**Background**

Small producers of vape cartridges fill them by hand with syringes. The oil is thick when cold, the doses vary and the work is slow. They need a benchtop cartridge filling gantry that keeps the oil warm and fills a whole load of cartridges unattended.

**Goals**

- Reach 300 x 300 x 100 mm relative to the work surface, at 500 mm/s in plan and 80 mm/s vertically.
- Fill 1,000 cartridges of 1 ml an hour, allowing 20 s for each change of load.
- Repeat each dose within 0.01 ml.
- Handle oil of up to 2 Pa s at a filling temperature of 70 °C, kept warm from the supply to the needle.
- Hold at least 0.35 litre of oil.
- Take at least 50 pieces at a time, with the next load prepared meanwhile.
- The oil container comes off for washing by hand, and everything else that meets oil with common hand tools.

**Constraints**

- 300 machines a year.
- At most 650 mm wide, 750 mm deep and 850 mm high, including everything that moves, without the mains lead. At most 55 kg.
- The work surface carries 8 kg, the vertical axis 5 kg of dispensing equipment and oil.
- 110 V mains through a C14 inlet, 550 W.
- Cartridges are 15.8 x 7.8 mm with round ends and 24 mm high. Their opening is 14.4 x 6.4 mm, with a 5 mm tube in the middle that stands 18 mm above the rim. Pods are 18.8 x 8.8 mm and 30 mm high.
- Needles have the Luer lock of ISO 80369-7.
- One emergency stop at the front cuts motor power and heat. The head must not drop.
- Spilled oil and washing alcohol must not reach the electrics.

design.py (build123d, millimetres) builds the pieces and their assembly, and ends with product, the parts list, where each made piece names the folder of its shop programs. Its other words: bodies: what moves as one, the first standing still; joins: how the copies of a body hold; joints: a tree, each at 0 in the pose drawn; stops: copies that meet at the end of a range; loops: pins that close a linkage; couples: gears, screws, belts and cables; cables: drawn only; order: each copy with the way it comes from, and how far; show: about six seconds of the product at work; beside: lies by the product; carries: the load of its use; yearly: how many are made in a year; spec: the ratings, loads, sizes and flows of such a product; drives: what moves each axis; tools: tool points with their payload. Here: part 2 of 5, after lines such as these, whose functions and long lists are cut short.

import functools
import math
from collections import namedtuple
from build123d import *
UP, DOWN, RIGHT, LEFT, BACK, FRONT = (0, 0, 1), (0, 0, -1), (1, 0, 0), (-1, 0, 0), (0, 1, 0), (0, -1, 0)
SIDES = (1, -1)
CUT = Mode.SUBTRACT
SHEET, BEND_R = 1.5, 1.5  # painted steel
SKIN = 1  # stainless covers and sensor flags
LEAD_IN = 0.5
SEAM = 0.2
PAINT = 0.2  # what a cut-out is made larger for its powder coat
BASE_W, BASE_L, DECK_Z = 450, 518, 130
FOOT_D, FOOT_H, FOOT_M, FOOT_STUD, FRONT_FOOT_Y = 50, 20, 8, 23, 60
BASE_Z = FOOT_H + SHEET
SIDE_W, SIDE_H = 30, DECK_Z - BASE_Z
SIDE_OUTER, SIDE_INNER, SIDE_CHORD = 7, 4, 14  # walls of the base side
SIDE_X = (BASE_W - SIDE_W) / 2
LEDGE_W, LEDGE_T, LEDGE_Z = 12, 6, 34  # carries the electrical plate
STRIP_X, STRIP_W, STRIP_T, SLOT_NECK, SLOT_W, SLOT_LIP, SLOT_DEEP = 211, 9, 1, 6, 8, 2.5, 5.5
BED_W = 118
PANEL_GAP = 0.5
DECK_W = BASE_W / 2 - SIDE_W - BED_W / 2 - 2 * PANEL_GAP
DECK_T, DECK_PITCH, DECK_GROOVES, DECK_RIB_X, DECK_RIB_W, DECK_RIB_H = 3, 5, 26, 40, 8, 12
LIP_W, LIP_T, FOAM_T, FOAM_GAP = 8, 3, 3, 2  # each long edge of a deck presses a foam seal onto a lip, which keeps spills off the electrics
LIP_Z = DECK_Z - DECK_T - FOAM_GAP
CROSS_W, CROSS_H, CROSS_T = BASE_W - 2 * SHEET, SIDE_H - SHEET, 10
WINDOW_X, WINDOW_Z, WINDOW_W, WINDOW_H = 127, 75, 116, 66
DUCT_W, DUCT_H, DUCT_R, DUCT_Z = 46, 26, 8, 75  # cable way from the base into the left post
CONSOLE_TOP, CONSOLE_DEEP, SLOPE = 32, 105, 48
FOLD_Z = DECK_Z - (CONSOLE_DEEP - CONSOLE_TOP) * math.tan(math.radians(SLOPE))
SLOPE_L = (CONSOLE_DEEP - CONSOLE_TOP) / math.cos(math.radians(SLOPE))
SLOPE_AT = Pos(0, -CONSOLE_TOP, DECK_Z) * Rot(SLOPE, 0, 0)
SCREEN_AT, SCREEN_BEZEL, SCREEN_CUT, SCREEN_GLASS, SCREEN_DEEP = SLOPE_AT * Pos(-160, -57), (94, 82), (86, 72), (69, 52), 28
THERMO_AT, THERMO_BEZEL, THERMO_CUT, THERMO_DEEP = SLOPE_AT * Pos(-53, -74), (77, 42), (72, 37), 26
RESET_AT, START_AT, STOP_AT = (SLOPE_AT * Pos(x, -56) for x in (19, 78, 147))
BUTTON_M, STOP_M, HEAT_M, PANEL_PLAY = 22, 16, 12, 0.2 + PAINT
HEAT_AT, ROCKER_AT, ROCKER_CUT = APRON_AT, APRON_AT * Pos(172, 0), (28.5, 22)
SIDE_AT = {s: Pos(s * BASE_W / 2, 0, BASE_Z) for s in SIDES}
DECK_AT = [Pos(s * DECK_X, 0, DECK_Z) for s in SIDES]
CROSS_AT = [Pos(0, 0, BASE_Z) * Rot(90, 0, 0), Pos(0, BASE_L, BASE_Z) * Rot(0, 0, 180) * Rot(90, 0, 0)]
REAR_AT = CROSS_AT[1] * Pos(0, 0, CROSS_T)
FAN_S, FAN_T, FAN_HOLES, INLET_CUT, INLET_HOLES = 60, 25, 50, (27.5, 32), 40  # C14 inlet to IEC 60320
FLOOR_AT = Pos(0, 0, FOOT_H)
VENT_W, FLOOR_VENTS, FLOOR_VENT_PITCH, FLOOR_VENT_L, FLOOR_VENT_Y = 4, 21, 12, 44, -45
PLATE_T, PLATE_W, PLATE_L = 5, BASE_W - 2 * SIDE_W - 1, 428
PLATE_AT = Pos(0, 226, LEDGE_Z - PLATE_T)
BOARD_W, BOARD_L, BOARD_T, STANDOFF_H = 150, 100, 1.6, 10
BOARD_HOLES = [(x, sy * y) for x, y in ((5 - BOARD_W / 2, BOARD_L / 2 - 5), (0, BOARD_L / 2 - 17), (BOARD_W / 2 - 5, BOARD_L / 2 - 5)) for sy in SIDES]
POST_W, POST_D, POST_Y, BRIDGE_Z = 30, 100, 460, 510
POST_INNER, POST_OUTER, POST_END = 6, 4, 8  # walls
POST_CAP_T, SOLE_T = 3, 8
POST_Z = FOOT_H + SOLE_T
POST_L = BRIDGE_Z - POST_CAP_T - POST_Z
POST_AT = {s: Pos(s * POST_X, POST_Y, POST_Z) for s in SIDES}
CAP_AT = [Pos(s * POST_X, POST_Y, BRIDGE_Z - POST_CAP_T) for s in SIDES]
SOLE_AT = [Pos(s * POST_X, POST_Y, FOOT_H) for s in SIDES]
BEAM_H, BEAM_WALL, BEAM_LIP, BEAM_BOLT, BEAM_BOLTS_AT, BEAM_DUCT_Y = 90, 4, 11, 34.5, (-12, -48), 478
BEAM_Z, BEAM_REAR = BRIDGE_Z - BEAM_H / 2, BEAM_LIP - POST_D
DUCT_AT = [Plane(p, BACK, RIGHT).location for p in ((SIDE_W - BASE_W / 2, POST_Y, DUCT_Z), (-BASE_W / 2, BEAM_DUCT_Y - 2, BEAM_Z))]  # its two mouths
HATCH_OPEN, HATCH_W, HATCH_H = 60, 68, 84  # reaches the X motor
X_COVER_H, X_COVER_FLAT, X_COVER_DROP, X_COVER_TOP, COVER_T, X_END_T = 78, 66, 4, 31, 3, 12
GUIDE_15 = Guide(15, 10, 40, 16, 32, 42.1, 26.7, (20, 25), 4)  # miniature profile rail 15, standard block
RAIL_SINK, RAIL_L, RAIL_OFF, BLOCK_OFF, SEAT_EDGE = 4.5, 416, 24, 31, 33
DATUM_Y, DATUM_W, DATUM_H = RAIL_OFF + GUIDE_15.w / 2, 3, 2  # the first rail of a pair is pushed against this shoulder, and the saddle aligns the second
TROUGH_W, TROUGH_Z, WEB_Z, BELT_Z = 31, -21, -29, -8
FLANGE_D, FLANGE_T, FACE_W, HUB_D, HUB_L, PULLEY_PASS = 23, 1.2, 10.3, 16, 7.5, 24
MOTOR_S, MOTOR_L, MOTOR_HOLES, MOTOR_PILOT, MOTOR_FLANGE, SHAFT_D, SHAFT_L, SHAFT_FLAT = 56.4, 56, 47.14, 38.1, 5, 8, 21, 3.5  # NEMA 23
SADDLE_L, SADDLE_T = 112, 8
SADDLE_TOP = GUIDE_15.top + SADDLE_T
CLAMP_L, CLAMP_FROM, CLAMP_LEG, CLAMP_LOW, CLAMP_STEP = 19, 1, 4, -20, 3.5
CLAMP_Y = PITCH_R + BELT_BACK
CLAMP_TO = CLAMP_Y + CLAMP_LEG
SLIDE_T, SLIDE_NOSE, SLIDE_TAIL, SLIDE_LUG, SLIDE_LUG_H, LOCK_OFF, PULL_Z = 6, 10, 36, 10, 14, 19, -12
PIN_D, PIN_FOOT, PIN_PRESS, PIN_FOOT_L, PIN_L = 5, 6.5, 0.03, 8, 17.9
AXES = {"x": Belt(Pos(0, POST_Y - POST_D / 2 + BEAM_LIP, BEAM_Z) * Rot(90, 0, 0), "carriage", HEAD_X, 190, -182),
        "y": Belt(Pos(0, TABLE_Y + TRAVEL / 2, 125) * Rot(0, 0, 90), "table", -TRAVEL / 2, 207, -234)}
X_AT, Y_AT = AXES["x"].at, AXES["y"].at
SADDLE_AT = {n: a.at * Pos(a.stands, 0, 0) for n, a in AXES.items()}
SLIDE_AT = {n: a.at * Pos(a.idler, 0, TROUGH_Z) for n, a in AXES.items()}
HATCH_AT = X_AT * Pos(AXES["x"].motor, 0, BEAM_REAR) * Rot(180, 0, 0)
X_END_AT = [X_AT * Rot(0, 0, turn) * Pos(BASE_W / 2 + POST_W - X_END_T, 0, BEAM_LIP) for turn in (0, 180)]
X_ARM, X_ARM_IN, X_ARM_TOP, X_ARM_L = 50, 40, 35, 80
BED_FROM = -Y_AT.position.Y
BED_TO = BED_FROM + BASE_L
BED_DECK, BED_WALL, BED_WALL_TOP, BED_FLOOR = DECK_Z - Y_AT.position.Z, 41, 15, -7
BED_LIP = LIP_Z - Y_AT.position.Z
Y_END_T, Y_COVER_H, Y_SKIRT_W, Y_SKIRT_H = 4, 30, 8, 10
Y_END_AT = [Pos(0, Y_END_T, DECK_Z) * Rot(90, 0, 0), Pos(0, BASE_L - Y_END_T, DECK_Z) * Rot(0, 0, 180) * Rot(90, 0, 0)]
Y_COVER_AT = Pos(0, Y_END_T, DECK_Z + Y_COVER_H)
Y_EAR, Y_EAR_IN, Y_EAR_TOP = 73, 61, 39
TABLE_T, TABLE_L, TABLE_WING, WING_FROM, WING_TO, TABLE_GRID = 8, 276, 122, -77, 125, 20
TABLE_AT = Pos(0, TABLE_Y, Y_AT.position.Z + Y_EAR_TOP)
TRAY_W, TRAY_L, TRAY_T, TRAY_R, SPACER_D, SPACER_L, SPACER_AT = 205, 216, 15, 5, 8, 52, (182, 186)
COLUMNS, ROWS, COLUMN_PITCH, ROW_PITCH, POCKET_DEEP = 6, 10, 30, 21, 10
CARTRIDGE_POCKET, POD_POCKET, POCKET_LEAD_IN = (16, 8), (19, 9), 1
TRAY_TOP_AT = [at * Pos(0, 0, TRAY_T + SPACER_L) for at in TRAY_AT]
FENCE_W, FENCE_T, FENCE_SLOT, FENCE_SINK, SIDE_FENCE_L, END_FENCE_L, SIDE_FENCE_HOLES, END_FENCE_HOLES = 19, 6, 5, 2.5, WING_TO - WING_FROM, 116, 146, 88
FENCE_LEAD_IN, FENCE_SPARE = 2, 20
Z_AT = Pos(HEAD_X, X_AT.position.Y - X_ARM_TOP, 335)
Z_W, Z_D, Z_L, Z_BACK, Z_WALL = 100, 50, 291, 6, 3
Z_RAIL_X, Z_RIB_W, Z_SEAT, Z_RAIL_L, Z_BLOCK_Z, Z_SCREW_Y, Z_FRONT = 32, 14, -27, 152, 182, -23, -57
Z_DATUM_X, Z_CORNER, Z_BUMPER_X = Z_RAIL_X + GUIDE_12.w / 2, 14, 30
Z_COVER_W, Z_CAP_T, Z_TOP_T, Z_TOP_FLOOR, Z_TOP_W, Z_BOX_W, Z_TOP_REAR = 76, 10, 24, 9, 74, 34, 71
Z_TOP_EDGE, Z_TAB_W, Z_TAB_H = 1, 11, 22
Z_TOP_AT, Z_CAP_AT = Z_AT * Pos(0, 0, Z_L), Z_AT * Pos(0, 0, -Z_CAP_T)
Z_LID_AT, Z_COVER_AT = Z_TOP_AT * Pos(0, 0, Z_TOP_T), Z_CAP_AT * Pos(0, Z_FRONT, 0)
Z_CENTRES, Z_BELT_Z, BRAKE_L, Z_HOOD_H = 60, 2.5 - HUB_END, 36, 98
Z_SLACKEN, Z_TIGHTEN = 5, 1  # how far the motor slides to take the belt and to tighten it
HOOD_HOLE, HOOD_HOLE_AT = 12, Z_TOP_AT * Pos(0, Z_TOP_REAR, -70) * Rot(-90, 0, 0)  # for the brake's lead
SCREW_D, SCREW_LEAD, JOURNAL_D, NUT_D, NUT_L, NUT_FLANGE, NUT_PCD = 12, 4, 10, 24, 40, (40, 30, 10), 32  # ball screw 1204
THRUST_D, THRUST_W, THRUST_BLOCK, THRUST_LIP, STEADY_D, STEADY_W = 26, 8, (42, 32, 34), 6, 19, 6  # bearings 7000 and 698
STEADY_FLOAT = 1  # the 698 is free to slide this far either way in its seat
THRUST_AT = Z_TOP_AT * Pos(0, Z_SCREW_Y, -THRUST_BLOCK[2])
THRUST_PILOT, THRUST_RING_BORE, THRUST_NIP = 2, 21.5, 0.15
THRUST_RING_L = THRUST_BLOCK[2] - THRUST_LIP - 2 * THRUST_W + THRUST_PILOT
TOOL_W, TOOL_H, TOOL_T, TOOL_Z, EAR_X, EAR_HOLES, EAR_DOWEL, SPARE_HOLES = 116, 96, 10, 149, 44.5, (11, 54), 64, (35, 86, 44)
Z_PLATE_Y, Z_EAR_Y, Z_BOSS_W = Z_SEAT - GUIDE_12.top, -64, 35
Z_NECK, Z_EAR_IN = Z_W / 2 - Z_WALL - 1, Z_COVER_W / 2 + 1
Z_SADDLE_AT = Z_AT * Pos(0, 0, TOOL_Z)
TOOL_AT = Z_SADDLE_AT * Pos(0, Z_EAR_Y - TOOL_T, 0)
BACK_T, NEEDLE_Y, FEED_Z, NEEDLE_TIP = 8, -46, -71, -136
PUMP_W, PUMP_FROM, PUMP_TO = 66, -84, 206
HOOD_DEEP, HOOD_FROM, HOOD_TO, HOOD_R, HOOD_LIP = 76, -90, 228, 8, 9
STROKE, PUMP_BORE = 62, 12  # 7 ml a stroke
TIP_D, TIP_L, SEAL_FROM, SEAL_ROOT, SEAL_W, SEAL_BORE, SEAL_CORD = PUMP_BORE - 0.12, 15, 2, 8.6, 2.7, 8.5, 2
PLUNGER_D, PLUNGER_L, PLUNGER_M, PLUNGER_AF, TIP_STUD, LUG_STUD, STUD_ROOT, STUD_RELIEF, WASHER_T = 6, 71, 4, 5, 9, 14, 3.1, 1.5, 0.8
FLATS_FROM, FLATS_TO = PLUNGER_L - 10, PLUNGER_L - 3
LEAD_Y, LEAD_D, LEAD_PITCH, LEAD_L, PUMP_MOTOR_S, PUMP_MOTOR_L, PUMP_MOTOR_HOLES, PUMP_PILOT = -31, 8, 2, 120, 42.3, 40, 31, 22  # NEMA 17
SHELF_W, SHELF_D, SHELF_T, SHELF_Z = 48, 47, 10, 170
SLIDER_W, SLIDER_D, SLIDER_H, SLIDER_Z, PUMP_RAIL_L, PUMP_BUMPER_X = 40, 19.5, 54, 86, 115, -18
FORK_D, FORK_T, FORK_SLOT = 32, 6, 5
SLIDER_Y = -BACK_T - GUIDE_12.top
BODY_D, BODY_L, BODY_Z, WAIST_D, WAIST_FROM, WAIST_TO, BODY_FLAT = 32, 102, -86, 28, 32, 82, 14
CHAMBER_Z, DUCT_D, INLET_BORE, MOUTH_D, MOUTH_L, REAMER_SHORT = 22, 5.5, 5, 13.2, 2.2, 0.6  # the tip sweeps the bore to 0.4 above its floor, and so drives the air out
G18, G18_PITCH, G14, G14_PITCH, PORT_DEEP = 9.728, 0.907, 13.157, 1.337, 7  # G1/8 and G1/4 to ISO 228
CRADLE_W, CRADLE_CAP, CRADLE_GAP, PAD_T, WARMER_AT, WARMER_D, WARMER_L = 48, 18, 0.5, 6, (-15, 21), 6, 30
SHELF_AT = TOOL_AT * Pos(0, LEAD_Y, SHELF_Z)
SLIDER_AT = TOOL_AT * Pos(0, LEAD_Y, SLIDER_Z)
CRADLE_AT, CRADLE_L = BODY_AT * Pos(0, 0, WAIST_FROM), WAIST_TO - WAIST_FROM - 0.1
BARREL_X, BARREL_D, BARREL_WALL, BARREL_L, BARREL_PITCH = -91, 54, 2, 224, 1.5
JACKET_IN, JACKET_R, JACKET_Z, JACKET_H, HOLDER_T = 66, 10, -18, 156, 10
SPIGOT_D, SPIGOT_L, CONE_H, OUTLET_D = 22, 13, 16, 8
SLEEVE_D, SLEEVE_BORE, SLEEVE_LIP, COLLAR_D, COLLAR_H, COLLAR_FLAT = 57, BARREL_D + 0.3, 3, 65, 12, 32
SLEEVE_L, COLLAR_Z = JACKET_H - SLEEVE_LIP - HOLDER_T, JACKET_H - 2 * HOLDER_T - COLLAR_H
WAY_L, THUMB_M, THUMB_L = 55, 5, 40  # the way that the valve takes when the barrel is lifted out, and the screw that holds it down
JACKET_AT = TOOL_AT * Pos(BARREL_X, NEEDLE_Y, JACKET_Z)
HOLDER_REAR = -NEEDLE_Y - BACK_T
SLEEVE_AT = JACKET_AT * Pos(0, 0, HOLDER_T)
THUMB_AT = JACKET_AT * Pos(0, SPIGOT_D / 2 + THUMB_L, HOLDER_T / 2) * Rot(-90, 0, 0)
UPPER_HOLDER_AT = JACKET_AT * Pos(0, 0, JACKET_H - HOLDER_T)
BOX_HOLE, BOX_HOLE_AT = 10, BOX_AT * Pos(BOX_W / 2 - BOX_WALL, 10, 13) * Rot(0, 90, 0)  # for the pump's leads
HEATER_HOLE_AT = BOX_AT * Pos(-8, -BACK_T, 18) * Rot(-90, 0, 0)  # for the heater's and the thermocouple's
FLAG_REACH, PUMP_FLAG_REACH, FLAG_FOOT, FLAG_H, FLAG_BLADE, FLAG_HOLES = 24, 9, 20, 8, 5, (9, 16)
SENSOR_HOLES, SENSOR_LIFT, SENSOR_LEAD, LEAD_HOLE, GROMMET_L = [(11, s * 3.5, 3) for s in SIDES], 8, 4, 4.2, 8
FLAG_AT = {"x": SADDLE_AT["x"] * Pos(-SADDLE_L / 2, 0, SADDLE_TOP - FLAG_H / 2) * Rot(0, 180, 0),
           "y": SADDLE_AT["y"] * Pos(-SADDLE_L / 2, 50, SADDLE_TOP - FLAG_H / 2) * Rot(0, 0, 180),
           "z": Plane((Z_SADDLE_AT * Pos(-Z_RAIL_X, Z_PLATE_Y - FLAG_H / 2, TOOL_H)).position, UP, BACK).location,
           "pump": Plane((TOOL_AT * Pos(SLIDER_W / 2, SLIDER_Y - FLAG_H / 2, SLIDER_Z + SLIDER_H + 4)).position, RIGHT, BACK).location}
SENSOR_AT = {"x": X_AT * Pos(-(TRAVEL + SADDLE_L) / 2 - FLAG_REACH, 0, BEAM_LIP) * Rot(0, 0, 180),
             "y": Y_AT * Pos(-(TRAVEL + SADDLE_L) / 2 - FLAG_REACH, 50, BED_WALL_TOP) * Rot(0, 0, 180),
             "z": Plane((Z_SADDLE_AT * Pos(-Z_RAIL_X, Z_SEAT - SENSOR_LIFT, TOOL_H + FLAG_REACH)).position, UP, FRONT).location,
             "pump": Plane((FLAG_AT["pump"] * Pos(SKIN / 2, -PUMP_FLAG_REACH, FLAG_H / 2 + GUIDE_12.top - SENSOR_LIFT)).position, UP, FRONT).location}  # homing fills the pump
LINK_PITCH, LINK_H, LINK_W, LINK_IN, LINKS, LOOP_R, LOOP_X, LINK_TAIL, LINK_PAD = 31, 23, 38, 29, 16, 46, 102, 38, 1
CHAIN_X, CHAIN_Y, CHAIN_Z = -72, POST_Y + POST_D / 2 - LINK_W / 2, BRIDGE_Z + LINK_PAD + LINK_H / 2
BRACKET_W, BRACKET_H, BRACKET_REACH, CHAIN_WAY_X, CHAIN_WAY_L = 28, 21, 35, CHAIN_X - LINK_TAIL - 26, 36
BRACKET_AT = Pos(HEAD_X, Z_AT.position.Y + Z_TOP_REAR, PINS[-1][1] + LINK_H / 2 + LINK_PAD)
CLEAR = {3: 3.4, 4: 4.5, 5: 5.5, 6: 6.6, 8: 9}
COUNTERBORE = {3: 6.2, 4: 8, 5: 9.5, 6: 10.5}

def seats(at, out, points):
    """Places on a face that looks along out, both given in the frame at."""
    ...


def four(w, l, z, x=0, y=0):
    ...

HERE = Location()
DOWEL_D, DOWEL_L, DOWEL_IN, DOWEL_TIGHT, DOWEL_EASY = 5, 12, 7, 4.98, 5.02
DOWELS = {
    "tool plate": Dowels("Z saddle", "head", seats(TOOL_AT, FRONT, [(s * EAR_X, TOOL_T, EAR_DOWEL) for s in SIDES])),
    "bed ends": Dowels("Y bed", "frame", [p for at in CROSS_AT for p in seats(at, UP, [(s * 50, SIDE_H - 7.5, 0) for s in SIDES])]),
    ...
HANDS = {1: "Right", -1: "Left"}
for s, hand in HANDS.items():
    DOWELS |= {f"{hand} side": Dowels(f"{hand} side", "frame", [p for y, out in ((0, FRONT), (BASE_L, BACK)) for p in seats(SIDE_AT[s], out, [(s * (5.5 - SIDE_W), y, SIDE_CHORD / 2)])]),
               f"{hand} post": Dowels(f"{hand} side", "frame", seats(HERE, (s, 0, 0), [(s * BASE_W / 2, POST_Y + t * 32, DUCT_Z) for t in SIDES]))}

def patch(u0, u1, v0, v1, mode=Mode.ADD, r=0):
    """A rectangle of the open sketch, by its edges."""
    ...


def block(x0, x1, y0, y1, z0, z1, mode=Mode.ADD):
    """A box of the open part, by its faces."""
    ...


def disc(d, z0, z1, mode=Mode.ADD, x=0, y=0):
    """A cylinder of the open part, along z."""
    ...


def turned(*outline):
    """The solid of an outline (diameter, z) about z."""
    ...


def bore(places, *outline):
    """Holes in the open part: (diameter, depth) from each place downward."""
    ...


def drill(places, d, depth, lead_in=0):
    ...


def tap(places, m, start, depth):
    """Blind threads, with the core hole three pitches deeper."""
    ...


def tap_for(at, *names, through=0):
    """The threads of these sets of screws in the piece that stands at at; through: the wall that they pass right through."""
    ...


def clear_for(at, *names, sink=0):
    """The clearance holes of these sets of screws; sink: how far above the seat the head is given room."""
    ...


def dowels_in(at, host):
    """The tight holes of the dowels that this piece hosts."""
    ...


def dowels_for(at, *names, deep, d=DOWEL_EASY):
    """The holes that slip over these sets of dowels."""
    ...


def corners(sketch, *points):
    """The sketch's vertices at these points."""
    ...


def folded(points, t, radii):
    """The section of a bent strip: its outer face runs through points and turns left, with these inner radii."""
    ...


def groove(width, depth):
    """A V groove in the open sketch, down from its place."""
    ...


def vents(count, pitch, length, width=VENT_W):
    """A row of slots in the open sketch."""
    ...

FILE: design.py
# ---- Base
def base_side(s):
    slot = s * (STRIP_X - BASE_W / 2)
    with BuildPart() as side:
        with BuildSketch(Plane.XZ):
            patch(0, -s * SIDE_W, 0, SIDE_H, r=1)
            patch(-s * SIDE_OUTER, -s * (SIDE_W - SIDE_INNER), SIDE_CHORD, SIDE_H - SIDE_CHORD, CUT, r=3)
            patch(-s * SIDE_W, -s * (SIDE_W + LEDGE_W), LEDGE_Z - BASE_Z, LEDGE_Z - BASE_Z + LEDGE_T)
            patch(-s * SIDE_W, -s * (SIDE_W + LIP_W), LIP_Z - BASE_Z - LIP_T, LIP_Z - BASE_Z)
            for w, top, low in ((STRIP_W + SEAM, 0, STRIP_T), (SLOT_NECK, 0, SLOT_LIP), (SLOT_W, SLOT_LIP, SLOT_DEEP)):
                patch(slot - w / 2, slot + w / 2, SIDE_H - top, SIDE_H - low, CUT)
            for z in (SIDE_CHORD, SIDE_H - SIDE_CHORD):
                patch(0, -s * 0.8, z - 1, z + 1, CUT)
        extrude(amount=-BASE_L)
        if s < 0:
            with BuildSketch(Plane.YZ):
                with Locations((POST_Y, DUCT_Z - BASE_Z)):
                    RectangleRounded(DUCT_W, DUCT_H, DUCT_R)
            extrude(amount=SIDE_W, mode=CUT)
        drill(seats(HERE, DOWN, [(-s * (SIDE_W / 2 + 1), FRONT_FOOT_Y, 0)]), FOOT_M, SIDE_CHORD + 1)
        tap_for(SIDE_AT[s], "side ends")
        tap_for(SIDE_AT[s], "floor", through=SIDE_CHORD + 1)
        tap_for(SIDE_AT[s], "posts", through=SIDE_OUTER)
        tap_for(SIDE_AT[s], "electrical plate", through=LEDGE_T)
        dowels_in(SIDE_AT[s], f"{HANDS[s]} side")
    return side.part


def make_right_side():
    return base_side(1)


def make_left_side():
    return base_side(-1)


def make_slot_strip():
    leg, barb, low = SLOT_NECK / 2 - 0.05, SLOT_NECK / 2 + 0.35, 0.5 - SLOT_DEEP
    with BuildPart() as strip:
        with BuildSketch(Plane.XZ):
            Polygon((0, 0), (0, -STRIP_T), (leg - 1, -STRIP_T), (leg - 1, low), (leg, low), (barb, -SLOT_LIP - 0.5), (barb, -SLOT_LIP),
                    (leg, -SLOT_LIP), (leg, -STRIP_T), (STRIP_W / 2, -STRIP_T), (STRIP_W / 2, 0), align=None)
            mirror(about=Plane.YZ)
        extrude(amount=-BASE_L)
    return strip.part


def make_deck():
    with BuildPart() as deck:
        with BuildSketch(Plane.XZ):
            patch(-DECK_W / 2, DECK_W / 2, -DECK_T, 0)
            with Locations(*[(s * DECK_RIB_X, -DECK_RIB_H / 2) for s in SIDES]):
                Rectangle(DECK_RIB_W, DECK_RIB_H)
            with GridLocations(DECK_PITCH, 0, DECK_GROOVES, 1):
                groove(3, 0.3)
        extrude(amount=-BASE_L)
        tap_for(DECK_AT[0], "deck ends")
    return deck.part


def make_cross_member():
    """Front and rear are alike, so each has the holes of both."""
    with BuildPart() as member:
        with BuildSketch():
            patch(-CROSS_W / 2, CROSS_W / 2, 0, CROSS_H)
            with Locations(*[(s * WINDOW_X, WINDOW_Z - BASE_Z) for s in SIDES]):
                RectangleRounded(WINDOW_W, WINDOW_H, 7, mode=CUT)
        extrude(amount=CROSS_T)
        clear_for(CROSS_AT[0], "side ends", "bed ends", "deck ends", "y pull", sink=CROSS_T)
        tap_for(CROSS_AT[0], "console")
        tap_for(CROSS_AT[1], "rear panel", through=CROSS_T)
        dowels_for(CROSS_AT[0], "bed ends", "Right side", "Left side", deep=CROSS_T)
    return member.part


def make_console():
    """One sheet: top, slope and apron, with a cheek folded down at each end of the slope."""
    outer_r, half = BEND_R + SHEET, BASE_W / 2
    outline = [(0, DECK_Z), (-CONSOLE_TOP, DECK_Z), (-CONSOLE_DEEP, FOLD_Z), (-CONSOLE_DEEP, FOOT_H)]
    top, low = (-outer_r * math.tan(math.radians(SLOPE / 2)), outer_r * math.tan(math.radians(45 - SLOPE / 2)) - SLOPE_L)
    with BuildPart() as console:
        extrude(Plane.YZ * folded(outline, SHEET, [BEND_R] * 2), half - SHEET - SEAM, both=True)
        for s in SIDES:
            with BuildSketch(Plane.YZ.offset(s * (half - SHEET / 2))):
                Polygon(*outline, (0, FOOT_H), align=None)
            extrude(amount=SHEET / 2, both=True)
            with Locations(SLOPE_AT):
                block(s * (half - outer_r), s * half, top, low, -outer_r, 1, CUT)
                block(s * (half - SHEET), s * half, 2 * outer_r, -SLOPE_L - 2 * outer_r, -outer_r, 1, CUT)
            with BuildSketch(Plane(SLOPE_AT * Pos(s * (half - outer_r), top - SHEET, -outer_r) * Rot(90, 0, 0))):
                Circle(outer_r)
                Circle(BEND_R, mode=CUT)
                patch(0, s * outer_r, 0, outer_r, Mode.INTERSECT)
            extrude(amount=top - low - 2 * SHEET)
        for at, size in ((SCREEN_AT, SCREEN_CUT), (THERMO_AT, THERMO_CUT), (ROCKER_AT, ROCKER_CUT)):
            with Locations(at):
                Box(size[0] + PAINT, size[1] + PAINT, 2 * SHEET, mode=CUT)
        for at, m in ((RESET_AT, BUTTON_M), (START_AT, BUTTON_M), (STOP_AT, STOP_M), (HEAT_AT, HEAT_M)):
            drill([at], m + PANEL_PLAY, SHEET)
        clear_for(HERE, "console", "console earth")
    return console.part


def make_floor():
    with BuildPart() as floor:
        with BuildSketch():
            patch(PANEL_GAP - CROSS_W / 2, CROSS_W / 2 - PANEL_GAP, SHEET + PANEL_GAP - CONSOLE_DEEP, BASE_L + CROSS_T, r=2)
            with Locations((0, FLOOR_VENT_Y)):
                vents(FLOOR_VENTS, FLOOR_VENT_PITCH, FLOOR_VENT_L)
            with Locations(*[(s * (SIDE_X - 1), FRONT_FOOT_Y) for s in SIDES]):
                Circle(CLEAR[FOOT_M] / 2, mode=CUT)
        extrude(amount=SHEET)
        clear_for(FLOOR_AT, "floor", "floor earth")
    return floor.part


def make_rear_panel():
    with BuildPart() as panel:
        with BuildSketch():
            patch(-CROSS_W / 2, CROSS_W / 2, 0, CROSS_H, r=2)
            with Locations((-WINDOW_X, WINDOW_Z - BASE_Z)):
                for x in range(-24, 25, 6):
                    with Locations((x, 0)):
                        SlotOverall(round(2 * math.sqrt((FAN_S / 2 - 2) ** 2 - x * x)), 4, rotation=90, mode=CUT)
            with Locations((WINDOW_X, WINDOW_Z - BASE_Z)):
                RectangleRounded(INLET_CUT[0] + PAINT, INLET_CUT[1] + PAINT, 1, mode=CUT)
        extrude(amount=SHEET)
        clear_for(REAR_AT, "rear panel", "fan", "inlet", "rear earth")
        clear_for(REAR_AT, "deck ends", sink=CROSS_T)  # the decks come off without the panel
    return panel.part


def make_electrical_plate():
    with BuildPart() as plate:
        with BuildSketch():
            RectangleRounded(PLATE_W, PLATE_L, 5)
        extrude(amount=PLATE_T)
        clear_for(PLATE_AT, "electrical plate", "supply", "standoffs")
        tap_for(PLATE_AT, "drivers", "relays", "earth", through=PLATE_T)
    return plate.part


def make_motion_board():
    with BuildPart() as board:
        with BuildSketch():
            Rectangle(BOARD_W, BOARD_L)
            with Locations(*BOARD_HOLES):
                Circle(3.2 / 2, mode=CUT)
        extrude(amount=BOARD_T)
    return board.part


# ---- Bridge
def post(s):
    with BuildPart() as column:
        with BuildSketch():
            RectangleRounded(POST_W, POST_D, 1)
            patch(s * (POST_INNER - POST_W / 2), s * (POST_W / 2 - POST_OUTER), POST_END - POST_D / 2, POST_D / 2 - POST_END, CUT, r=2)
            with Locations(*[(t * POST_W / 2, u * (POST_D / 2 - 5)) for t in SIDES for u in SIDES]):
                Rectangle(1.2, 1.2, rotation=45, mode=CUT)
        extrude(amount=POST_L)
        clear_for(POST_AT[s], "posts", "beam", "x pull", sink=POST_W)
        tap_for(POST_AT[s], "post caps", "soles")
        tap_for(POST_AT[s], "x cover", through=POST_END + 2)
        dowels_for(POST_AT[s], "beam", f"{HANDS[s]} post", deep=POST_INNER)
        with BuildSketch(Plane.YZ):  # the lower dowels are driven in through the outer wall
            with Locations(*[(seat.position.Y - POST_Y, seat.position.Z - POST_Z) for seat in DOWELS[f"{HANDS[s]} post"].seats]):
                Circle(6.5 / 2)
        extrude(amount=s * POST_W, mode=CUT)
        if s < 0:
            with BuildSketch(Plane.YZ):
                with Locations(*[(at.position.Y - POST_Y, at.position.Z - POST_Z) for at in DUCT_AT]):
                    RectangleRounded(DUCT_W, DUCT_H, DUCT_R)
            extrude(amount=POST_W, mode=CUT)
            tap_for(POST_AT[s], "x sensor", through=POST_END + 2)
            drill([POST_AT[s].inverse() * SENSOR_AT["x"] * Pos(SENSOR_LEAD, 0)], LEAD_HOLE, POST_END + 2)
    return column.part


def make_right_post():
    return post(1)


def make_left_post():
    return post(-1)


def make_post_cap():
    with BuildPart() as cap:
        with BuildSketch():
            RectangleRounded(POST_W, POST_D, 1)
        extrude(amount=POST_CAP_T)
        clear_for(CAP_AT[0], "post caps")
    return cap.part


def make_post_sole():
    with BuildPart() as sole:
        with BuildSketch():
            RectangleRounded(POST_W, POST_D + 2, 1)
            Circle(FOOT_M / 2, mode=CUT)
        extrude(amount=SOLE_T)
        clear_for(SOLE_AT[0], "soles")
    return sole.part


def belt_way():
    """The trough, the two rail seats and their shoulder, in the open sketch of a beam or bed."""
    patch(-SEAT_EDGE, SEAT_EDGE, WEB_Z, 0)
    patch(DATUM_Y, DATUM_Y + DATUM_W, -1, DATUM_H)
    patch(-TROUGH_W / 2, TROUGH_W / 2, TROUGH_Z, 0, CUT)


def belt_axis_holes(n):
    """Holes for the rails, stops, motor and idler slide, in the open beam or bed."""
    at = AXES[n].at
    tap_for(at, f"{n} rails", f"{n} bumpers", f"{n} motor")
    tap_for(at, f"{n} lock", through=TROUGH_Z - WEB_Z)
    pilot = MOTOR_PILOT + 0.1
    bore(seats(HERE, DOWN, [(AXES[n].motor, 0, WEB_Z)]), (pilot + 2 * LEAD_IN, 0), (pilot, LEAD_IN), (pilot, 2.5), (PULLEY_PASS, 2.5), (PULLEY_PASS, TROUGH_Z - WEB_Z))


def make_beam():
    half, inside = BEAM_H / 2, BEAM_H / 2 - BEAM_WALL
    with BuildPart() as beam:
        with BuildSketch(Plane.YZ):
            patch(-half, half, BEAM_REAR, BEAM_LIP, r=1)
            patch(-inside, inside, -1, BEAM_LIP, CUT)
            patch(-inside, inside, BEAM_REAR + BEAM_WALL, TROUGH_Z, CUT, r=2)
            belt_way()
            for s in SIDES:
                patch(s * (BEAM_BOLT - 5.8), s * half, BEAM_BOLTS_AT[1] - 7, BEAM_BOLTS_AT[1] + 7, r=2)
                for z in (-8, BEAM_BOLTS_AT[1] + 10):
                    patch(s * half, s * (half - 1), z - 4, z + 4, CUT)
        extrude(amount=BASE_W / 2, both=True)
        with BuildSketch(Plane.XY.offset(BEAM_REAR)):
            with Locations((AXES["x"].motor, 0)):
                RectangleRounded(HATCH_OPEN, HATCH_OPEN, 5.5)
        extrude(amount=BEAM_WALL, mode=CUT)
        with BuildSketch(Plane.XZ.offset(-half)):  # cable way up to the chain
            with Locations((CHAIN_WAY_X, X_AT.position.Y - CHAIN_Y)):
                RectangleRounded(CHAIN_WAY_L, LINK_IN, 5.5)
        extrude(amount=BEAM_WALL + 2, mode=CUT)
        belt_axis_holes("x")
        tap_for(X_AT, "beam")
        dowels_in(X_AT, "Beam")
        tap_for(X_AT, "hatch", "fixed end", through=BEAM_WALL + 1)
    return beam.part


def make_motor_hatch():
    with BuildPart() as hatch:
        with BuildSketch():
            RectangleRounded(HATCH_W, HATCH_H, 3)
            vents(6, 9, 48)
        extrude(amount=SHEET)
        clear_for(HATCH_AT, "hatch")
    return hatch.part


def make_x_cover():
    top, edge, flat = X_COVER_TOP, X_COVER_H / 2, X_COVER_FLAT / 2
    with BuildPart() as cover:
        with BuildSketch(Plane.YZ):
            Polygon((0, top), (0, top - COVER_T), (flat - 1, top - COVER_T), (edge - 2, top - 6), (edge, top - 6), (edge, top - X_COVER_DROP), (flat, top), align=None)
            mirror(about=Plane.YZ)
            with Locations((0, top)):
                with GridLocations(6, 0, 4, 1):
                    groove(2.4, 0.7)
        extrude(amount=BASE_W / 2 + POST_W, both=True)
        clear_for(X_AT, "x cover")
    return cover.part


def make_x_end_block():
    with BuildPart() as end:
        with BuildSketch() as outline:
            patch(0, X_END_T, 2 - X_COVER_FLAT / 2, X_COVER_FLAT / 2 - 2, r=1)
            patch(-X_END_T, 8, -11, 11, CUT, r=3.5)  # room for the home sensor
        extrude(amount=X_COVER_TOP - COVER_T - BEAM_LIP)
        clear_for(X_END_AT[0], "x cover")
    return end.part


def make_x_saddle():
    with BuildPart() as saddle:
        with BuildSketch(Plane.YZ):
            patch(-X_ARM, X_ARM, GUIDE_15.top, X_ARM_TOP, r=0.5)
            patch(-X_ARM_IN, X_ARM_IN, SADDLE_TOP, X_ARM_TOP, CUT)
        extrude(amount=SADDLE_L / 2, both=True)
        for s in SIDES:
            block(s * X_ARM_L / 2, s * SADDLE_L, -X_ARM, X_ARM, SADDLE_TOP, X_ARM_TOP, CUT)
        with BuildSketch():
            with GridLocations(2 * X_ARM_L, 2 * (X_ARM_IN + 2 + X_ARM), 2, 2):
                RectangleRounded(X_ARM_L, 2 * X_ARM, 5.5)
        extrude(amount=X_ARM_TOP, mode=CUT)
        clear_for(SADDLE_AT["x"], "x blocks", "x clamp", sink=SADDLE_T)
        tap_for(SADDLE_AT["x"], "z housing", "x flag")
        dowels_in(SADDLE_AT["x"], "X saddle")
    return saddle.part


def make_belt_clamp():
    """A toothed jaw squeezes the belt against its leg. It stands on the trough's floor until the saddle's screws draw it up."""
    with BuildPart() as clamp:
        with BuildSketch(Plane.YZ):
            patch(CLAMP_FROM, CLAMP_TO, CLAMP_STEP, GUIDE_15.top)
            patch(CLAMP_Y, CLAMP_TO, CLAMP_LOW, GUIDE_15.top)
        extrude(amount=CLAMP_L / 2, both=True)
        clear_for(SADDLE_AT["x"], "x jaw")
        tap_for(SADDLE_AT["x"], "x clamp", through=GUIDE_15.top - CLAMP_STEP)
    return clamp.part


def make_idler_slide():
    half = TROUGH_W / 2 - SEAM
    with BuildPart() as slide:
        with BuildSketch():
            patch(-SLIDE_TAIL, SLIDE_NOSE, -half, half, r=1)
            with Locations((-LOCK_OFF, 0)):
                SlotCenterToCenter(4, CLEAR[5], mode=CUT)
        extrude(amount=SLIDE_LUG_H)
        block(SLIDE_LUG - SLIDE_TAIL, SLIDE_NOSE, -half, half, SLIDE_T, SLIDE_LUG_H, CUT)
        drill([Pos(0, 0, SLIDE_T)], PIN_FOOT, SLIDE_T, LEAD_IN)
        tap_for(SLIDE_AT["x"], "x pull", through=SLIDE_LUG + 1)
    return slide.part


def make_idler_pin():
    foot, seat = PIN_FOOT + PIN_PRESS, PIN_D - 0.01
    with BuildPart() as pin:
        add(turned((0, 0), (foot - 0.6, 0), (foot, 0.6), (foot, PIN_FOOT_L), (seat, PIN_FOOT_L), (seat, PIN_L - 0.3), (seat - 0.6, PIN_L), (0, PIN_L)))
        tap_for(SLIDE_AT["x"], "x idler")
    return pin.part


# ---- Y axis, table and trays
def make_y_bed():
    with BuildPart() as bed:
        with BuildSketch(Plane.YZ.offset(BED_FROM)):
            patch(-BED_W / 2, BED_W / 2, BED_FLOOR, BED_WALL_TOP, r=1)
            patch(-BED_WALL, BED_WALL, -1, BED_WALL_TOP, CUT)
            for s in SIDES:
                patch(s * BED_WALL, s * (BED_W / 2 + LIP_W), BED_LIP - LIP_T, BED_LIP)
            belt_way()
        extrude(amount=BASE_L)
        for end, way in ((BED_FROM, 1), (BED_TO, -1)):
            block(end, end + way * Y_END_T, -BED_W, BED_W, BED_DECK, BED_WALL_TOP, CUT)
        belt_axis_holes("y")
        tap_for(Y_AT, "bed ends", "y end plates", "y sensor")
        dowels_in(Y_AT, "Y bed")
        drill([Y_AT.inverse() * SENSOR_AT["y"] * Pos(SENSOR_LEAD, 0)], LEAD_HOLE, BED_WALL_TOP - BED_FLOOR)
    return bed.part


def make_y_cover():
    with BuildPart() as cover:
        with BuildSketch(Plane.XZ):
            patch(-BED_W / 2, BED_W / 2, -Y_SKIRT_H, 0, r=1.5)
            patch(Y_SKIRT_W - BED_W / 2, BED_W / 2 - Y_SKIRT_W, -2 * Y_SKIRT_H, -COVER_T, CUT, r=1.5)
        extrude(amount=2 * Y_END_T - BASE_L)
        tap_for(Y_COVER_AT, "y cover")
    return cover.part


def make_y_end_plate():
    with BuildPart() as plate:
        with BuildSketch() as outline:
            patch(-BED_W / 2, BED_W / 2, 0, Y_COVER_H)
            fillet(outline.vertices().group_by(Axis.Y)[-1], 1.5)
        extrude(amount=Y_END_T)
        clear_for(Y_END_AT[0], "y end plates", "y cover")
    return plate.part


def make_y_saddle():
    with BuildPart() as saddle:
        with BuildSketch(Plane.YZ):
            patch(-Y_EAR, Y_EAR, GUIDE_15.top, Y_EAR_TOP, r=0.5)
            patch(-Y_EAR_IN, Y_EAR_IN, SADDLE_TOP, 2 * Y_EAR_TOP, CUT, r=1)
        extrude(amount=SADDLE_L / 2, both=True)
        clear_for(SADDLE_AT["y"], "y blocks", "y clamp", sink=SADDLE_T)
        tap_for(SADDLE_AT["y"], "table", "y flag")
        dowels_in(SADDLE_AT["y"], "Y saddle")
    return saddle.part


def make_table():
    with BuildPart() as table:
        with BuildSketch() as outline:
            RectangleRounded(2 * Y_EAR, TABLE_L, 2)
            patch(-TABLE_WING, TABLE_WING, WING_FROM, WING_TO, r=2)
            fillet(corners(outline, *[(s * Y_EAR, y) for s in SIDES for y in (WING_FROM, WING_TO)]), 5.5)
            with GridLocations(TABLE_GRID, TABLE_GRID, 5, 9):  # M4 grid for other jigs
                Circle(4 / 2, mode=CUT)
        extrude(amount=TABLE_T)
        clear_for(TABLE_AT, "table", sink=TABLE_T)
        tap_for(TABLE_AT, "side fences", "end fences", through=TABLE_T)
        dowels_for(TABLE_AT, "table", deep=TABLE_T)
    return table.part


def fence(length, holes, *spare):
    """A locating strip, set against the tray in its slots."""
    with BuildPart() as strip:
        with BuildSketch():
            RectangleRounded(length, FENCE_W, FENCE_LEAD_IN + 1)
        extrude(amount=FENCE_T)
        chamfer(strip.edges().group_by(Axis.Z)[-1], FENCE_LEAD_IN)
        for x in spare:
            drill([Pos(x, 0, FENCE_T)], CLEAR[5], FENCE_T)
        for width, depth in ((CLEAR[4], FENCE_T), (COUNTERBORE[4], FENCE_SINK)):
            with BuildSketch(Plane.XY.offset(FENCE_T)):
                with GridLocations(holes, 0, 2, 1):
                    SlotCenterToCenter(FENCE_SLOT, width, rotation=90)
            extrude(amount=-depth, mode=CUT)
    return strip.part


def make_side_fence():
    return fence(SIDE_FENCE_L, SIDE_FENCE_HOLES, FENCE_SPARE)


def make_end_fence():
    return fence(END_FENCE_L, END_FENCE_HOLES)


def tray_pocket(length, width):
    """The room of a pocket under z = 0, with the lead-in at its mouth."""
    with BuildPart() as room:
        with BuildSketch():
            SlotOverall(length, width)
        extrude(amount=-POCKET_DEEP)
        with BuildSketch():
            SlotOverall(length + 2 * POCKET_LEAD_IN, width + 2 * POCKET_LEAD_IN)
        extrude(amount=-POCKET_LEAD_IN, taper=45)
    return room.part


def tray_plate(room=None):
    with BuildPart() as plate:
        with BuildSketch():
            RectangleRounded(TRAY_W, TRAY_L, TRAY_R)
        extrude(amount=TRAY_T)
        chamfer(plate.edges().group_by(Axis.Z)[-1], 1)
        if room:
            with Locations((0, 0, TRAY_T)):
                with GridLocations(COLUMN_PITCH, ROW_PITCH, COLUMNS, ROWS):
                    add(room, mode=CUT)
        clear_for(TRAY_TOP_AT[0], "tray top", sink=0.3)
    return plate.part


def make_tray_bottom():
    return tray_plate()


def make_cartridge_plate():
    return tray_plate(tray_pocket(*CARTRIDGE_POCKET))


def make_pod_plate():
    return tray_plate(tray_pocket(*POD_POCKET))

def make_tray_spacer():
    with BuildPart() as spacer:
        disc(SPACER_D, 0, SPACER_L)
        chamfer(spacer.edges().filter_by(GeomType.CIRCLE), 0.3)
        tap(seats(HERE, DOWN, [(0, 0, 0)]) + [Pos(0, 0, SPACER_L)], 4, 0, 12)
    return spacer.part


# ---- Z unit
def make_z_housing():
    with BuildPart() as housing:
        with BuildSketch():
            patch(-Z_W / 2, Z_W / 2, -Z_D, 0, r=1)
            patch(Z_WALL - Z_W / 2, Z_W / 2 - Z_WALL, -2 * Z_D, -Z_BACK, CUT, r=1.5)
            for s in SIDES:
                patch(s * Z_RAIL_X - Z_RIB_W / 2, s * Z_RAIL_X + Z_RIB_W / 2, Z_SEAT, 0)
                patch(s * Z_RAIL_X, s * (Z_W / 2 - Z_WALL), -Z_CORNER, 0)
            patch(Z_DATUM_X, Z_DATUM_X + DATUM_W, Z_SEAT - DATUM_H, 0)
        extrude(amount=Z_L)
        clear_for(Z_AT, "z housing")
        tap_for(Z_AT, "z rails", "z bumpers", "z sensor", "z cap", "z top", "housing clip")
        dowels_in(Z_AT, "Z housing")
        dowels_for(Z_AT, "z housing", deep=Z_BACK)
        drill([Z_AT.inverse() * SENSOR_AT["z"] * Pos(SENSOR_LEAD, 0)], LEAD_HOLE, SENSOR_LIFT - Z_SEAT)
    return housing.part


def make_z_cover():
    with BuildPart() as cover:
        with BuildSketch():
            patch(-Z_COVER_W / 2, Z_COVER_W / 2, -COVER_T, 0, r=1)
            with Locations((0, -COVER_T)):
                with GridLocations(5, 0, 7, 1):
                    Rectangle(0.8, 0.8, rotation=45, mode=CUT)
        extrude(amount=Z_CAP_T + Z_L + Z_TOP_T)
        clear_for(Z_COVER_AT, "z cover")
    return cover.part


def make_z_cap():
    with BuildPart() as cap:
        with BuildSketch():
            patch(-Z_W / 2, Z_W / 2, Z_FRONT, 0, r=1)
        extrude(amount=Z_CAP_T)
        seat = STEADY_W + 2 * STEADY_FLOAT
        bore([Pos(0, Z_SCREW_Y, Z_CAP_T)], (STEADY_D + 2 * LEAD_IN, 0), (STEADY_D, LEAD_IN), (STEADY_D, seat), (15, seat), (15, Z_CAP_T - 1.5))
        clear_for(Z_CAP_AT, "z cap", sink=Z_CAP_T)
        tap_for(Z_CAP_AT, "z cover")
        dowels_for(Z_CAP_AT, "z cap", deep=Z_CAP_T)
    return cap.part


def z_top_outline(tail):
    with BuildSketch() as outline:
        patch(-Z_W / 2, Z_W / 2, Z_FRONT, 0, r=1.5)
        patch(-tail / 2, tail / 2, Z_FRONT, Z_TOP_REAR, r=3)
        fillet(corners(outline, *[(s * tail / 2, 0) for s in SIDES]), 6.5)
    return outline.sketch


def make_z_top_block():
    """Carries the screw's bearings and the motor, whose screws stay outside the belt's box, so that it can be slid with the lid on."""
    motor = Z_SCREW_Y + Z_CENTRES
    with BuildPart() as top:
        extrude(z_top_outline(Z_TOP_W), Z_TOP_FLOOR)
        extrude(z_top_outline(Z_BOX_W), Z_TOP_T)
        chamfer(top.edges().group_by(Axis.Z)[-1], Z_TOP_EDGE)
        with BuildSketch(Plane.XY.offset(Z_TOP_FLOOR)):
            patch(-23, 23, Z_SCREW_Y - 18, Z_SCREW_Y + 18, r=6.5)
            patch(3 - Z_BOX_W / 2, Z_BOX_W / 2 - 3, Z_SCREW_Y, motor + 15, r=6.5)
        extrude(amount=Z_TOP_T, mode=CUT)
        for width, depth, places in ((MOTOR_PILOT + 0.1, 2, [(0, motor)]), (PULLEY_PASS, Z_TOP_FLOOR, [(0, motor)]), (CLEAR[4], Z_TOP_FLOOR, four(MOTOR_HOLES, MOTOR_HOLES, 0, y=motor))):
            with BuildSketch(Pos(0, (Z_TIGHTEN - Z_SLACKEN) / 2)):
                with Locations(*places):
                    SlotCenterToCenter(Z_SLACKEN + Z_TIGHTEN, width, rotation=90)
            extrude(amount=depth, mode=CUT)
        drill([Pos(0, Z_SCREW_Y, Z_TOP_FLOOR)], PULLEY_PASS - 0.5, Z_TOP_FLOOR)
        drill(seats(HERE, DOWN, [(0, Z_SCREW_Y, 0)]), THRUST_D, THRUST_PILOT, LEAD_IN)
        dowels_for(Z_TOP_AT, "z top", deep=DOWEL_L - DOWEL_IN + 1)
        clear_for(Z_TOP_AT, "z top", sink=Z_TOP_T)
        clear_for(Z_TOP_AT, "thrust block")
        tap_for(Z_TOP_AT, "z lid", "z lid tabs", "z cover", "z hood", "hood clip", "chain bracket")
    return top.part


def make_z_lid():
    """A tab is folded down on each side of the cover."""
    tab = folded([(Z_FRONT + 2 * BEND_R, SHEET), (Z_FRONT - SHEET, SHEET), (Z_FRONT - SHEET, -Z_TAB_H)], SHEET, [BEND_R])
    with BuildPart() as lid:
        extrude(z_top_outline(Z_BOX_W), SHEET)
        block(-Z_W, Z_W, Z_FRONT, Z_FRONT + 2 * BEND_R, 0, SHEET, CUT)
        for s in SIDES:
            extrude(Plane.YZ.offset(s * (Z_W - Z_TAB_W) / 2) * tab, Z_TAB_W / 2, both=True)
        clear_for(Z_LID_AT, "z lid", "z lid tabs")
    return lid.part


def make_z_motor_hood():
    half, rear = Z_TOP_W / 2 + SHEET, Z_TOP_REAR + SHEET
    with BuildPart() as hood:
        extrude(Plane.XY.offset(-Z_HOOD_H) * folded([(half, 8), (half, rear), (-half, rear), (-half, 8)], SHEET, [BEND_R] * 2), Z_HOOD_H + Z_TOP_FLOOR)
        block(-half, half, rear - BEND_R - SHEET, rear, -26, Z_TOP_FLOOR, CUT)
        drill([Z_TOP_AT.inverse() * HOOD_HOLE_AT * Pos(0, 0, SHEET)], HOOD_HOLE, SHEET)
        with BuildSketch(Plane.YZ):
            with Locations((36, -45)):
                with GridLocations(9, 0, 5, 1):
                    SlotOverall(60, 4, rotation=90)
        extrude(amount=half, both=True, mode=CUT)
        clear_for(Z_TOP_AT, "z hood", "hood clip")
    return hood.part


def make_thrust_block():
    """It stops short of the top block, so that its screws always clamp the bearings."""
    w, d, h = THRUST_BLOCK
    h -= THRUST_NIP
    with BuildPart() as housing:
        with BuildSketch():
            RectangleRounded(w, d, 2)
        extrude(amount=h)
        bore([Pos(0, 0, h)], (THRUST_D + 2 * LEAD_IN, 0), (THRUST_D, LEAD_IN), (THRUST_D, h - THRUST_LIP), (THRUST_RING_BORE, h - THRUST_LIP), (THRUST_RING_BORE, h))
        tap_for(THRUST_AT, "thrust block")
    return housing.part


def make_thrust_ring():
    """Clamps the bearings' outer rings, and centres their block under the top block."""
    d = THRUST_D - 0.04
    with BuildPart() as ring:
        add(turned((THRUST_RING_BORE, 0), (d - 0.6, 0), (d, 0.3), (d, THRUST_RING_L), (THRUST_RING_BORE, THRUST_RING_L)))
    return ring.part


def make_z_saddle():
    front, gap = Z_PLATE_Y - SADDLE_T, Z_BLOCK_Z - TOOL_Z
    with BuildPart() as saddle:
        with BuildSketch():
            patch(-Z_NECK, Z_NECK, front, Z_PLATE_Y)
            patch(-Z_BOSS_W / 2, Z_BOSS_W / 2, front, -Z_BACK - 1, r=2)
            for s in SIDES:
                patch(s * Z_EAR_IN, s * Z_NECK, Z_EAR_Y, front)
                patch(s * Z_EAR_IN, s * Z_W / 2, Z_EAR_Y, -Z_D - 1)
        extrude(amount=TOOL_H)
        block(-Z_W, Z_W, Z_EAR_Y, front, gap - 15, gap + 15, CUT)  # lets the key reach the blocks' screws
        nut = NUT_D + 0.02
        bore(seats(HERE, DOWN, [(0, Z_SCREW_Y, 0)]), (nut + 2 * LEAD_IN, 0), (nut, LEAD_IN), (nut, NUT_L - 8), (16, NUT_L - 8), (16, TOOL_H))
        clear_for(Z_SADDLE_AT, "z blocks", sink=SADDLE_T)
        tap_for(Z_SADDLE_AT, "ball nut", "tool plate", "z flag")
        dowels_in(Z_SADDLE_AT, "Z saddle")
    return saddle.part


def make_chain_bracket():
    reach = CHAIN_Y + LINK_W / 2 - BRACKET_AT.position.Y
    with BuildPart() as bracket:
        extrude(Plane.YZ * folded([(0, BRACKET_H), (0, 0), (reach, 0)], SHEET, [BEND_R]), BRACKET_W / 2, both=True)
        block(0, BRACKET_REACH, reach - LINK_W, reach, 0, SHEET)
        clear_for(BRACKET_AT, "chain bracket", "moving end")
    return bracket.part


def make_flag():
    with BuildPart() as flag:
        extrude(folded([(0, FLAG_FOOT), (0, -SKIN / 2), (FLAG_REACH, -SKIN / 2)], SKIN, [SKIN]), FLAG_H / 2, both=True)
        block(FLAG_H, FLAG_REACH, -SKIN, SKIN, -FLAG_H / 2, FLAG_H / 2 - FLAG_BLADE, CUT)
        clear_for(FLAG_AT["x"], "x flag")
    return flag.part


def make_pump_flag():
    with BuildPart() as flag:
        with BuildSketch(Plane.YZ):
            patch(-PUMP_FLAG_REACH, FLAG_FOOT, -FLAG_H / 2, FLAG_H / 2)
            patch(-PUMP_FLAG_REACH, FLAG_H / 2, -FLAG_H / 2, FLAG_H / 2 - FLAG_BLADE, CUT)
        extrude(amount=SKIN)
        clear_for(FLAG_AT["pump"], "pump flag")
    return flag.part


# ---- Head
def make_tool_plate():
    with BuildPart() as plate:
        with BuildSketch(Plane.XZ) as outline:
            patch(-TOOL_W / 2, TOOL_W / 2, 0, TOOL_H)
            chamfer(outline.vertices(), 6)
            with Locations(*[(s * EAR_X, z) for s in SIDES for z in SPARE_HOLES]):
                Circle(5 / 2, mode=CUT)
        extrude(amount=-TOOL_T)
        clear_for(TOOL_AT, "tool plate", sink=TOOL_T)
        tap_for(TOOL_AT, "pump plate", through=TOOL_T)
        dowels_for(TOOL_AT, "tool plate", deep=TOOL_T)
    return plate.part


def make_pump_plate():
    with BuildPart() as plate:
        with BuildSketch(Plane.XZ):
            patch(-PUMP_W / 2, PUMP_W / 2, PUMP_FROM, PUMP_TO, r=2)
        extrude(amount=BACK_T)
        clear_for(TOOL_AT, "pump plate", sink=BACK_T)
        clear_for(TOOL_AT, "shelf", "cradle")
        tap_for(TOOL_AT, "pump rails", "pump bumpers", "pump sensor", through=BACK_T)
        tap_for(TOOL_AT, "head cover")
        drill([TOOL_AT.inverse() * SENSOR_AT["pump"] * Pos(SENSOR_LEAD, 0)], LEAD_HOLE, SENSOR_LIFT + BACK_T)
    return plate.part


def make_motor_shelf():
    rear = -BACK_T - LEAD_Y
    with BuildPart() as shelf:
        with BuildSketch():
            patch(-SHELF_W / 2, SHELF_W / 2, rear - SHELF_D, rear, r=1)
        extrude(amount=SHELF_T)
        drill([Pos(0, 0, SHELF_T)], PUMP_PILOT + 0.1, SHELF_T, LEAD_IN)
        clear_for(SHELF_AT, "pump motor", sink=SHELF_T)
        tap_for(SHELF_AT, "shelf")
    return shelf.part


def make_pump_slider():
    """The plunger lies free in the fork while the bore lines it up, and is clamped then. It leaves forward with the pump, for washing."""
    rear, rod = SLIDER_Y - LEAD_Y, NEEDLE_Y - LEAD_Y
    with BuildPart() as slider:
        with BuildSketch():
            patch(-SLIDER_W / 2, SLIDER_W / 2, rear - FORK_D, rear, r=1)
            with Locations((0, rod - FORK_D / 2)):
                SlotCenterToCenter(FORK_D, FORK_SLOT, rotation=90, mode=CUT)
        extrude(amount=SLIDER_H)
        block(-SLIDER_W, SLIDER_W, rear - FORK_D, rear - SLIDER_D, FORK_T, SLIDER_H, CUT)
        drill([Pos(0, 0, SLIDER_H)], 10.4, SLIDER_H, LEAD_IN)
        clear_for(SLIDER_AT, "slider", sink=SLIDER_D)
        tap_for(SLIDER_AT, "lead nut", "pump flag")
    return slider.part


def make_plunger():
    """A slim rod with a stud at each end. Only its tip is guided."""
    def stud(shoulder, way, length):
        return [(d, shoulder + way * z) for d, z in ((PLUNGER_D, 0), (STUD_ROOT, 0), (STUD_ROOT, STUD_RELIEF), (PLUNGER_M, STUD_RELIEF), (PLUNGER_M, length - 0.5), (PLUNGER_M - 1, length), (0, length))]
    with BuildPart() as plunger:
        add(turned(*stud(0, -1, TIP_STUD)[::-1], *stud(PLUNGER_L, 1, LUG_STUD)))
        for s in SIDES:
            block(s * PLUNGER_AF / 2, s * PLUNGER_D, -PLUNGER_D, PLUNGER_D, FLATS_FROM, FLATS_TO, CUT)
    return plunger.part


def make_plunger_tip():
    with BuildPart() as tip:
        add(turned((0, 0), (TIP_D - 0.8, 0), (TIP_D, 0.4), (TIP_D, SEAL_FROM), (SEAL_ROOT, SEAL_FROM), (SEAL_ROOT, SEAL_FROM + SEAL_W), (TIP_D, SEAL_FROM + SEAL_W),
                   (TIP_D, TIP_L - 0.4), (TIP_D - 0.8, TIP_L), (0, TIP_L)))
        tap([Pos(0, 0, TIP_L)], PLUNGER_M, 0, TIP_STUD + 0.5)
    return tip.part


def make_pump_body():
    core = round(G18 - G18_PITCH, 1)
    with BuildPart() as body:
        add(turned((G18, 0), (BODY_D - 1, 0), (BODY_D, 0.5), (BODY_D, WAIST_FROM), (WAIST_D, WAIST_FROM), (WAIST_D, WAIST_TO), (BODY_D, WAIST_TO),
                   (BODY_D, BODY_L - 0.5), (BODY_D - 1, BODY_L), (MOUTH_D, BODY_L), (PUMP_BORE, BODY_L - MOUTH_L), (PUMP_BORE, CHAMBER_Z + REAMER_SHORT), (PUMP_BORE - 0.2, CHAMBER_Z + REAMER_SHORT),
                   (PUMP_BORE - 0.2, CHAMBER_Z), (DUCT_D, CHAMBER_Z), (DUCT_D, PORT_DEEP + 2), (core, PORT_DEEP + 2), (core, PORT_DEEP + 0.5), (G18, PORT_DEEP + 0.5)))
        block(-BODY_D, -BODY_FLAT, -BODY_D, BODY_D, 0, WAIST_FROM, CUT)
        bore(seats(HERE, LEFT, [(-BODY_FLAT, 0, FEED_Z - BODY_Z)]), (G18, 0), (G18, PORT_DEEP + 0.5), (core, PORT_DEEP + 0.5), (core, PORT_DEEP + 2), (INLET_BORE, PORT_DEEP + 2), (INLET_BORE, BODY_FLAT))
    return body.part


def make_cradle_pad():
    """Keeps the warmer's heat out of the pump plate: the pump loses 0.33 W/K in all, 16 W at 70 C."""
    with BuildPart() as pad:
        with BuildSketch(Plane.XZ.offset(-HOLDER_REAR)):
            patch(-CRADLE_W / 2, CRADLE_W / 2, 0, CRADLE_L, r=1)
        extrude(amount=PAD_T)
        clear_for(CRADLE_AT, "cradle")
    return pad.part


def make_pump_cradle():
    with BuildPart() as cradle:
        with BuildSketch():
            patch(-CRADLE_W / 2, CRADLE_W / 2, CRADLE_GAP, HOLDER_REAR - PAD_T, r=1)
            Circle(WAIST_D / 2, mode=CUT)
        extrude(amount=CRADLE_L)
        drill(seats(HERE, DOWN, [(*WARMER_AT, 0)]), WARMER_D + 0.05, WARMER_L + 1, LEAD_IN)
        tap_for(CRADLE_AT, "cradle", "cradle cap")
        tap_for(CRADLE_AT, "warmer", through=5 + WARMER_D / 2)
    return cradle.part


def make_cradle_cap():
    with BuildPart() as cap:
        with BuildSketch():
            patch(-CRADLE_W / 2, CRADLE_W / 2, -CRADLE_GAP, -CRADLE_CAP, r=1)
            Circle(WAIST_D / 2, mode=CUT)
        extrude(amount=CRADLE_L)
        clear_for(CRADLE_AT, "cradle cap", sink=CRADLE_CAP)
    return cap.part


def make_head_cover():
    """A channel whose front runs on over the top in a wide bend; the top has two lips."""
    half, flat = PUMP_W / 2 + SKIN, PUMP_W / 2 - SKIN
    lips = folded([(half, HOOD_TO - HOOD_LIP), (half, HOOD_TO), (-half, HOOD_TO), (-half, HOOD_TO - HOOD_LIP)], SKIN, [SKIN] * 2)
    with BuildPart() as cover:
        extrude(Plane.XY.offset(HOOD_FROM) * folded([(-half, 0), (-half, -HOOD_DEEP), (half, -HOOD_DEEP), (half, 0)], SKIN, [SKIN] * 2), PUMP_TO - HOOD_FROM)
        extrude(Plane.YZ * folded([(0, HOOD_TO), (-HOOD_DEEP, HOOD_TO), (-HOOD_DEEP, PUMP_TO)], SKIN, [HOOD_R]), flat, both=True)
        extrude(Plane.XZ * lips, HOOD_DEEP - HOOD_R - 4)
        block(-half, -flat, NEEDLE_Y - 13, 0, HOOD_FROM, FEED_Z + 14, CUT)  # lets the feed line in
        clear_for(TOOL_AT, "head cover")
    return cover.part


def make_barrel_plate():
    half, tab = JACKET_IN / 2, -BARREL_X - PUMP_W / 2 - 4
    low, high = SPARE_HOLES[0] - JACKET_Z - 10, SPARE_HOLES[1] - JACKET_Z + 10
    with BuildPart() as plate:
        with BuildSketch(Plane.XZ.offset(NEEDLE_Y)) as outline:
            patch(-half, half, 0, JACKET_H, r=2)
            patch(0, tab, low, high, r=4)
            fillet(corners(outline, (half, low), (half, high)), 5.5)
        extrude(amount=BACK_T)
        clear_for(JACKET_AT, "barrel plate", "holders")
        tap_for(JACKET_AT, "head earth", "plug box", through=BACK_T)
        for at, d in ((THUMB_AT, THUMB_M), (HEATER_HOLE_AT * Pos(0, 0, BACK_T), BOX_HOLE)):
            drill([JACKET_AT.inverse() * at], d, THUMB_L)
    return plate.part


def holder_outline():
    with BuildSketch() as outline:
        patch(-JACKET_IN / 2, JACKET_IN / 2, -JACKET_IN / 2, HOLDER_REAR)
        fillet(outline.vertices().group_by(Axis.Y)[0], JACKET_R)
    return outline.sketch


def make_lower_holder():
    """Carries barrel and sleeve without cooling them."""
    with BuildPart() as holder:
        extrude(holder_outline(), HOLDER_T + SLEEVE_LIP)
        drill([Pos(0, 0, HOLDER_T + SLEEVE_LIP)], SLEEVE_D + SEAM, SLEEVE_LIP, LEAD_IN)
        with BuildSketch():
            SlotOverall(WAY_L, SPIGOT_D + SEAM)
        extrude(amount=HOLDER_T, mode=CUT)
        tap_for(JACKET_AT, "holders", "jacket")
        drill([JACKET_AT.inverse() * THUMB_AT], CLEAR[THUMB_M], THUMB_L + 1)
    return holder.part


def make_upper_holder():
    """Shuts the heater's room: the sleeve is sealed in under its lip."""
    with BuildPart() as holder:
        extrude(holder_outline(), HOLDER_T)
        drill([Pos(0, 0, HOLDER_T)], SLEEVE_BORE, HOLDER_T, LEAD_IN)
        drill(seats(HERE, DOWN, [(0, 0, 0)]), SLEEVE_D + SEAM, HOLDER_T - SLEEVE_LIP, LEAD_IN)
        tap_for(UPPER_HOLDER_AT, "holders", "jacket")
    return holder.part


def make_heater_sleeve():
    """Bare and earthed, it stands between the heater and the barrel, which slides out of it for washing."""
    top = COLLAR_Z + COLLAR_H
    with BuildPart() as sleeve:
        add(turned((SLEEVE_BORE, 0), (SLEEVE_D, 0), (SLEEVE_D, COLLAR_Z), (COLLAR_D, COLLAR_Z), (COLLAR_D, top), (SLEEVE_D, top), (SLEEVE_D, SLEEVE_L),
                   (SLEEVE_BORE + 2 * LEAD_IN, SLEEVE_L), (SLEEVE_BORE, SLEEVE_L - LEAD_IN)))
        block(-COLLAR_D, COLLAR_D, COLLAR_FLAT, COLLAR_D, COLLAR_Z, top, CUT)
        tap_for(SLEEVE_AT, "sleeve earth", through=COLLAR_FLAT - SLEEVE_BORE / 2 + 0.5)
    return sleeve.part
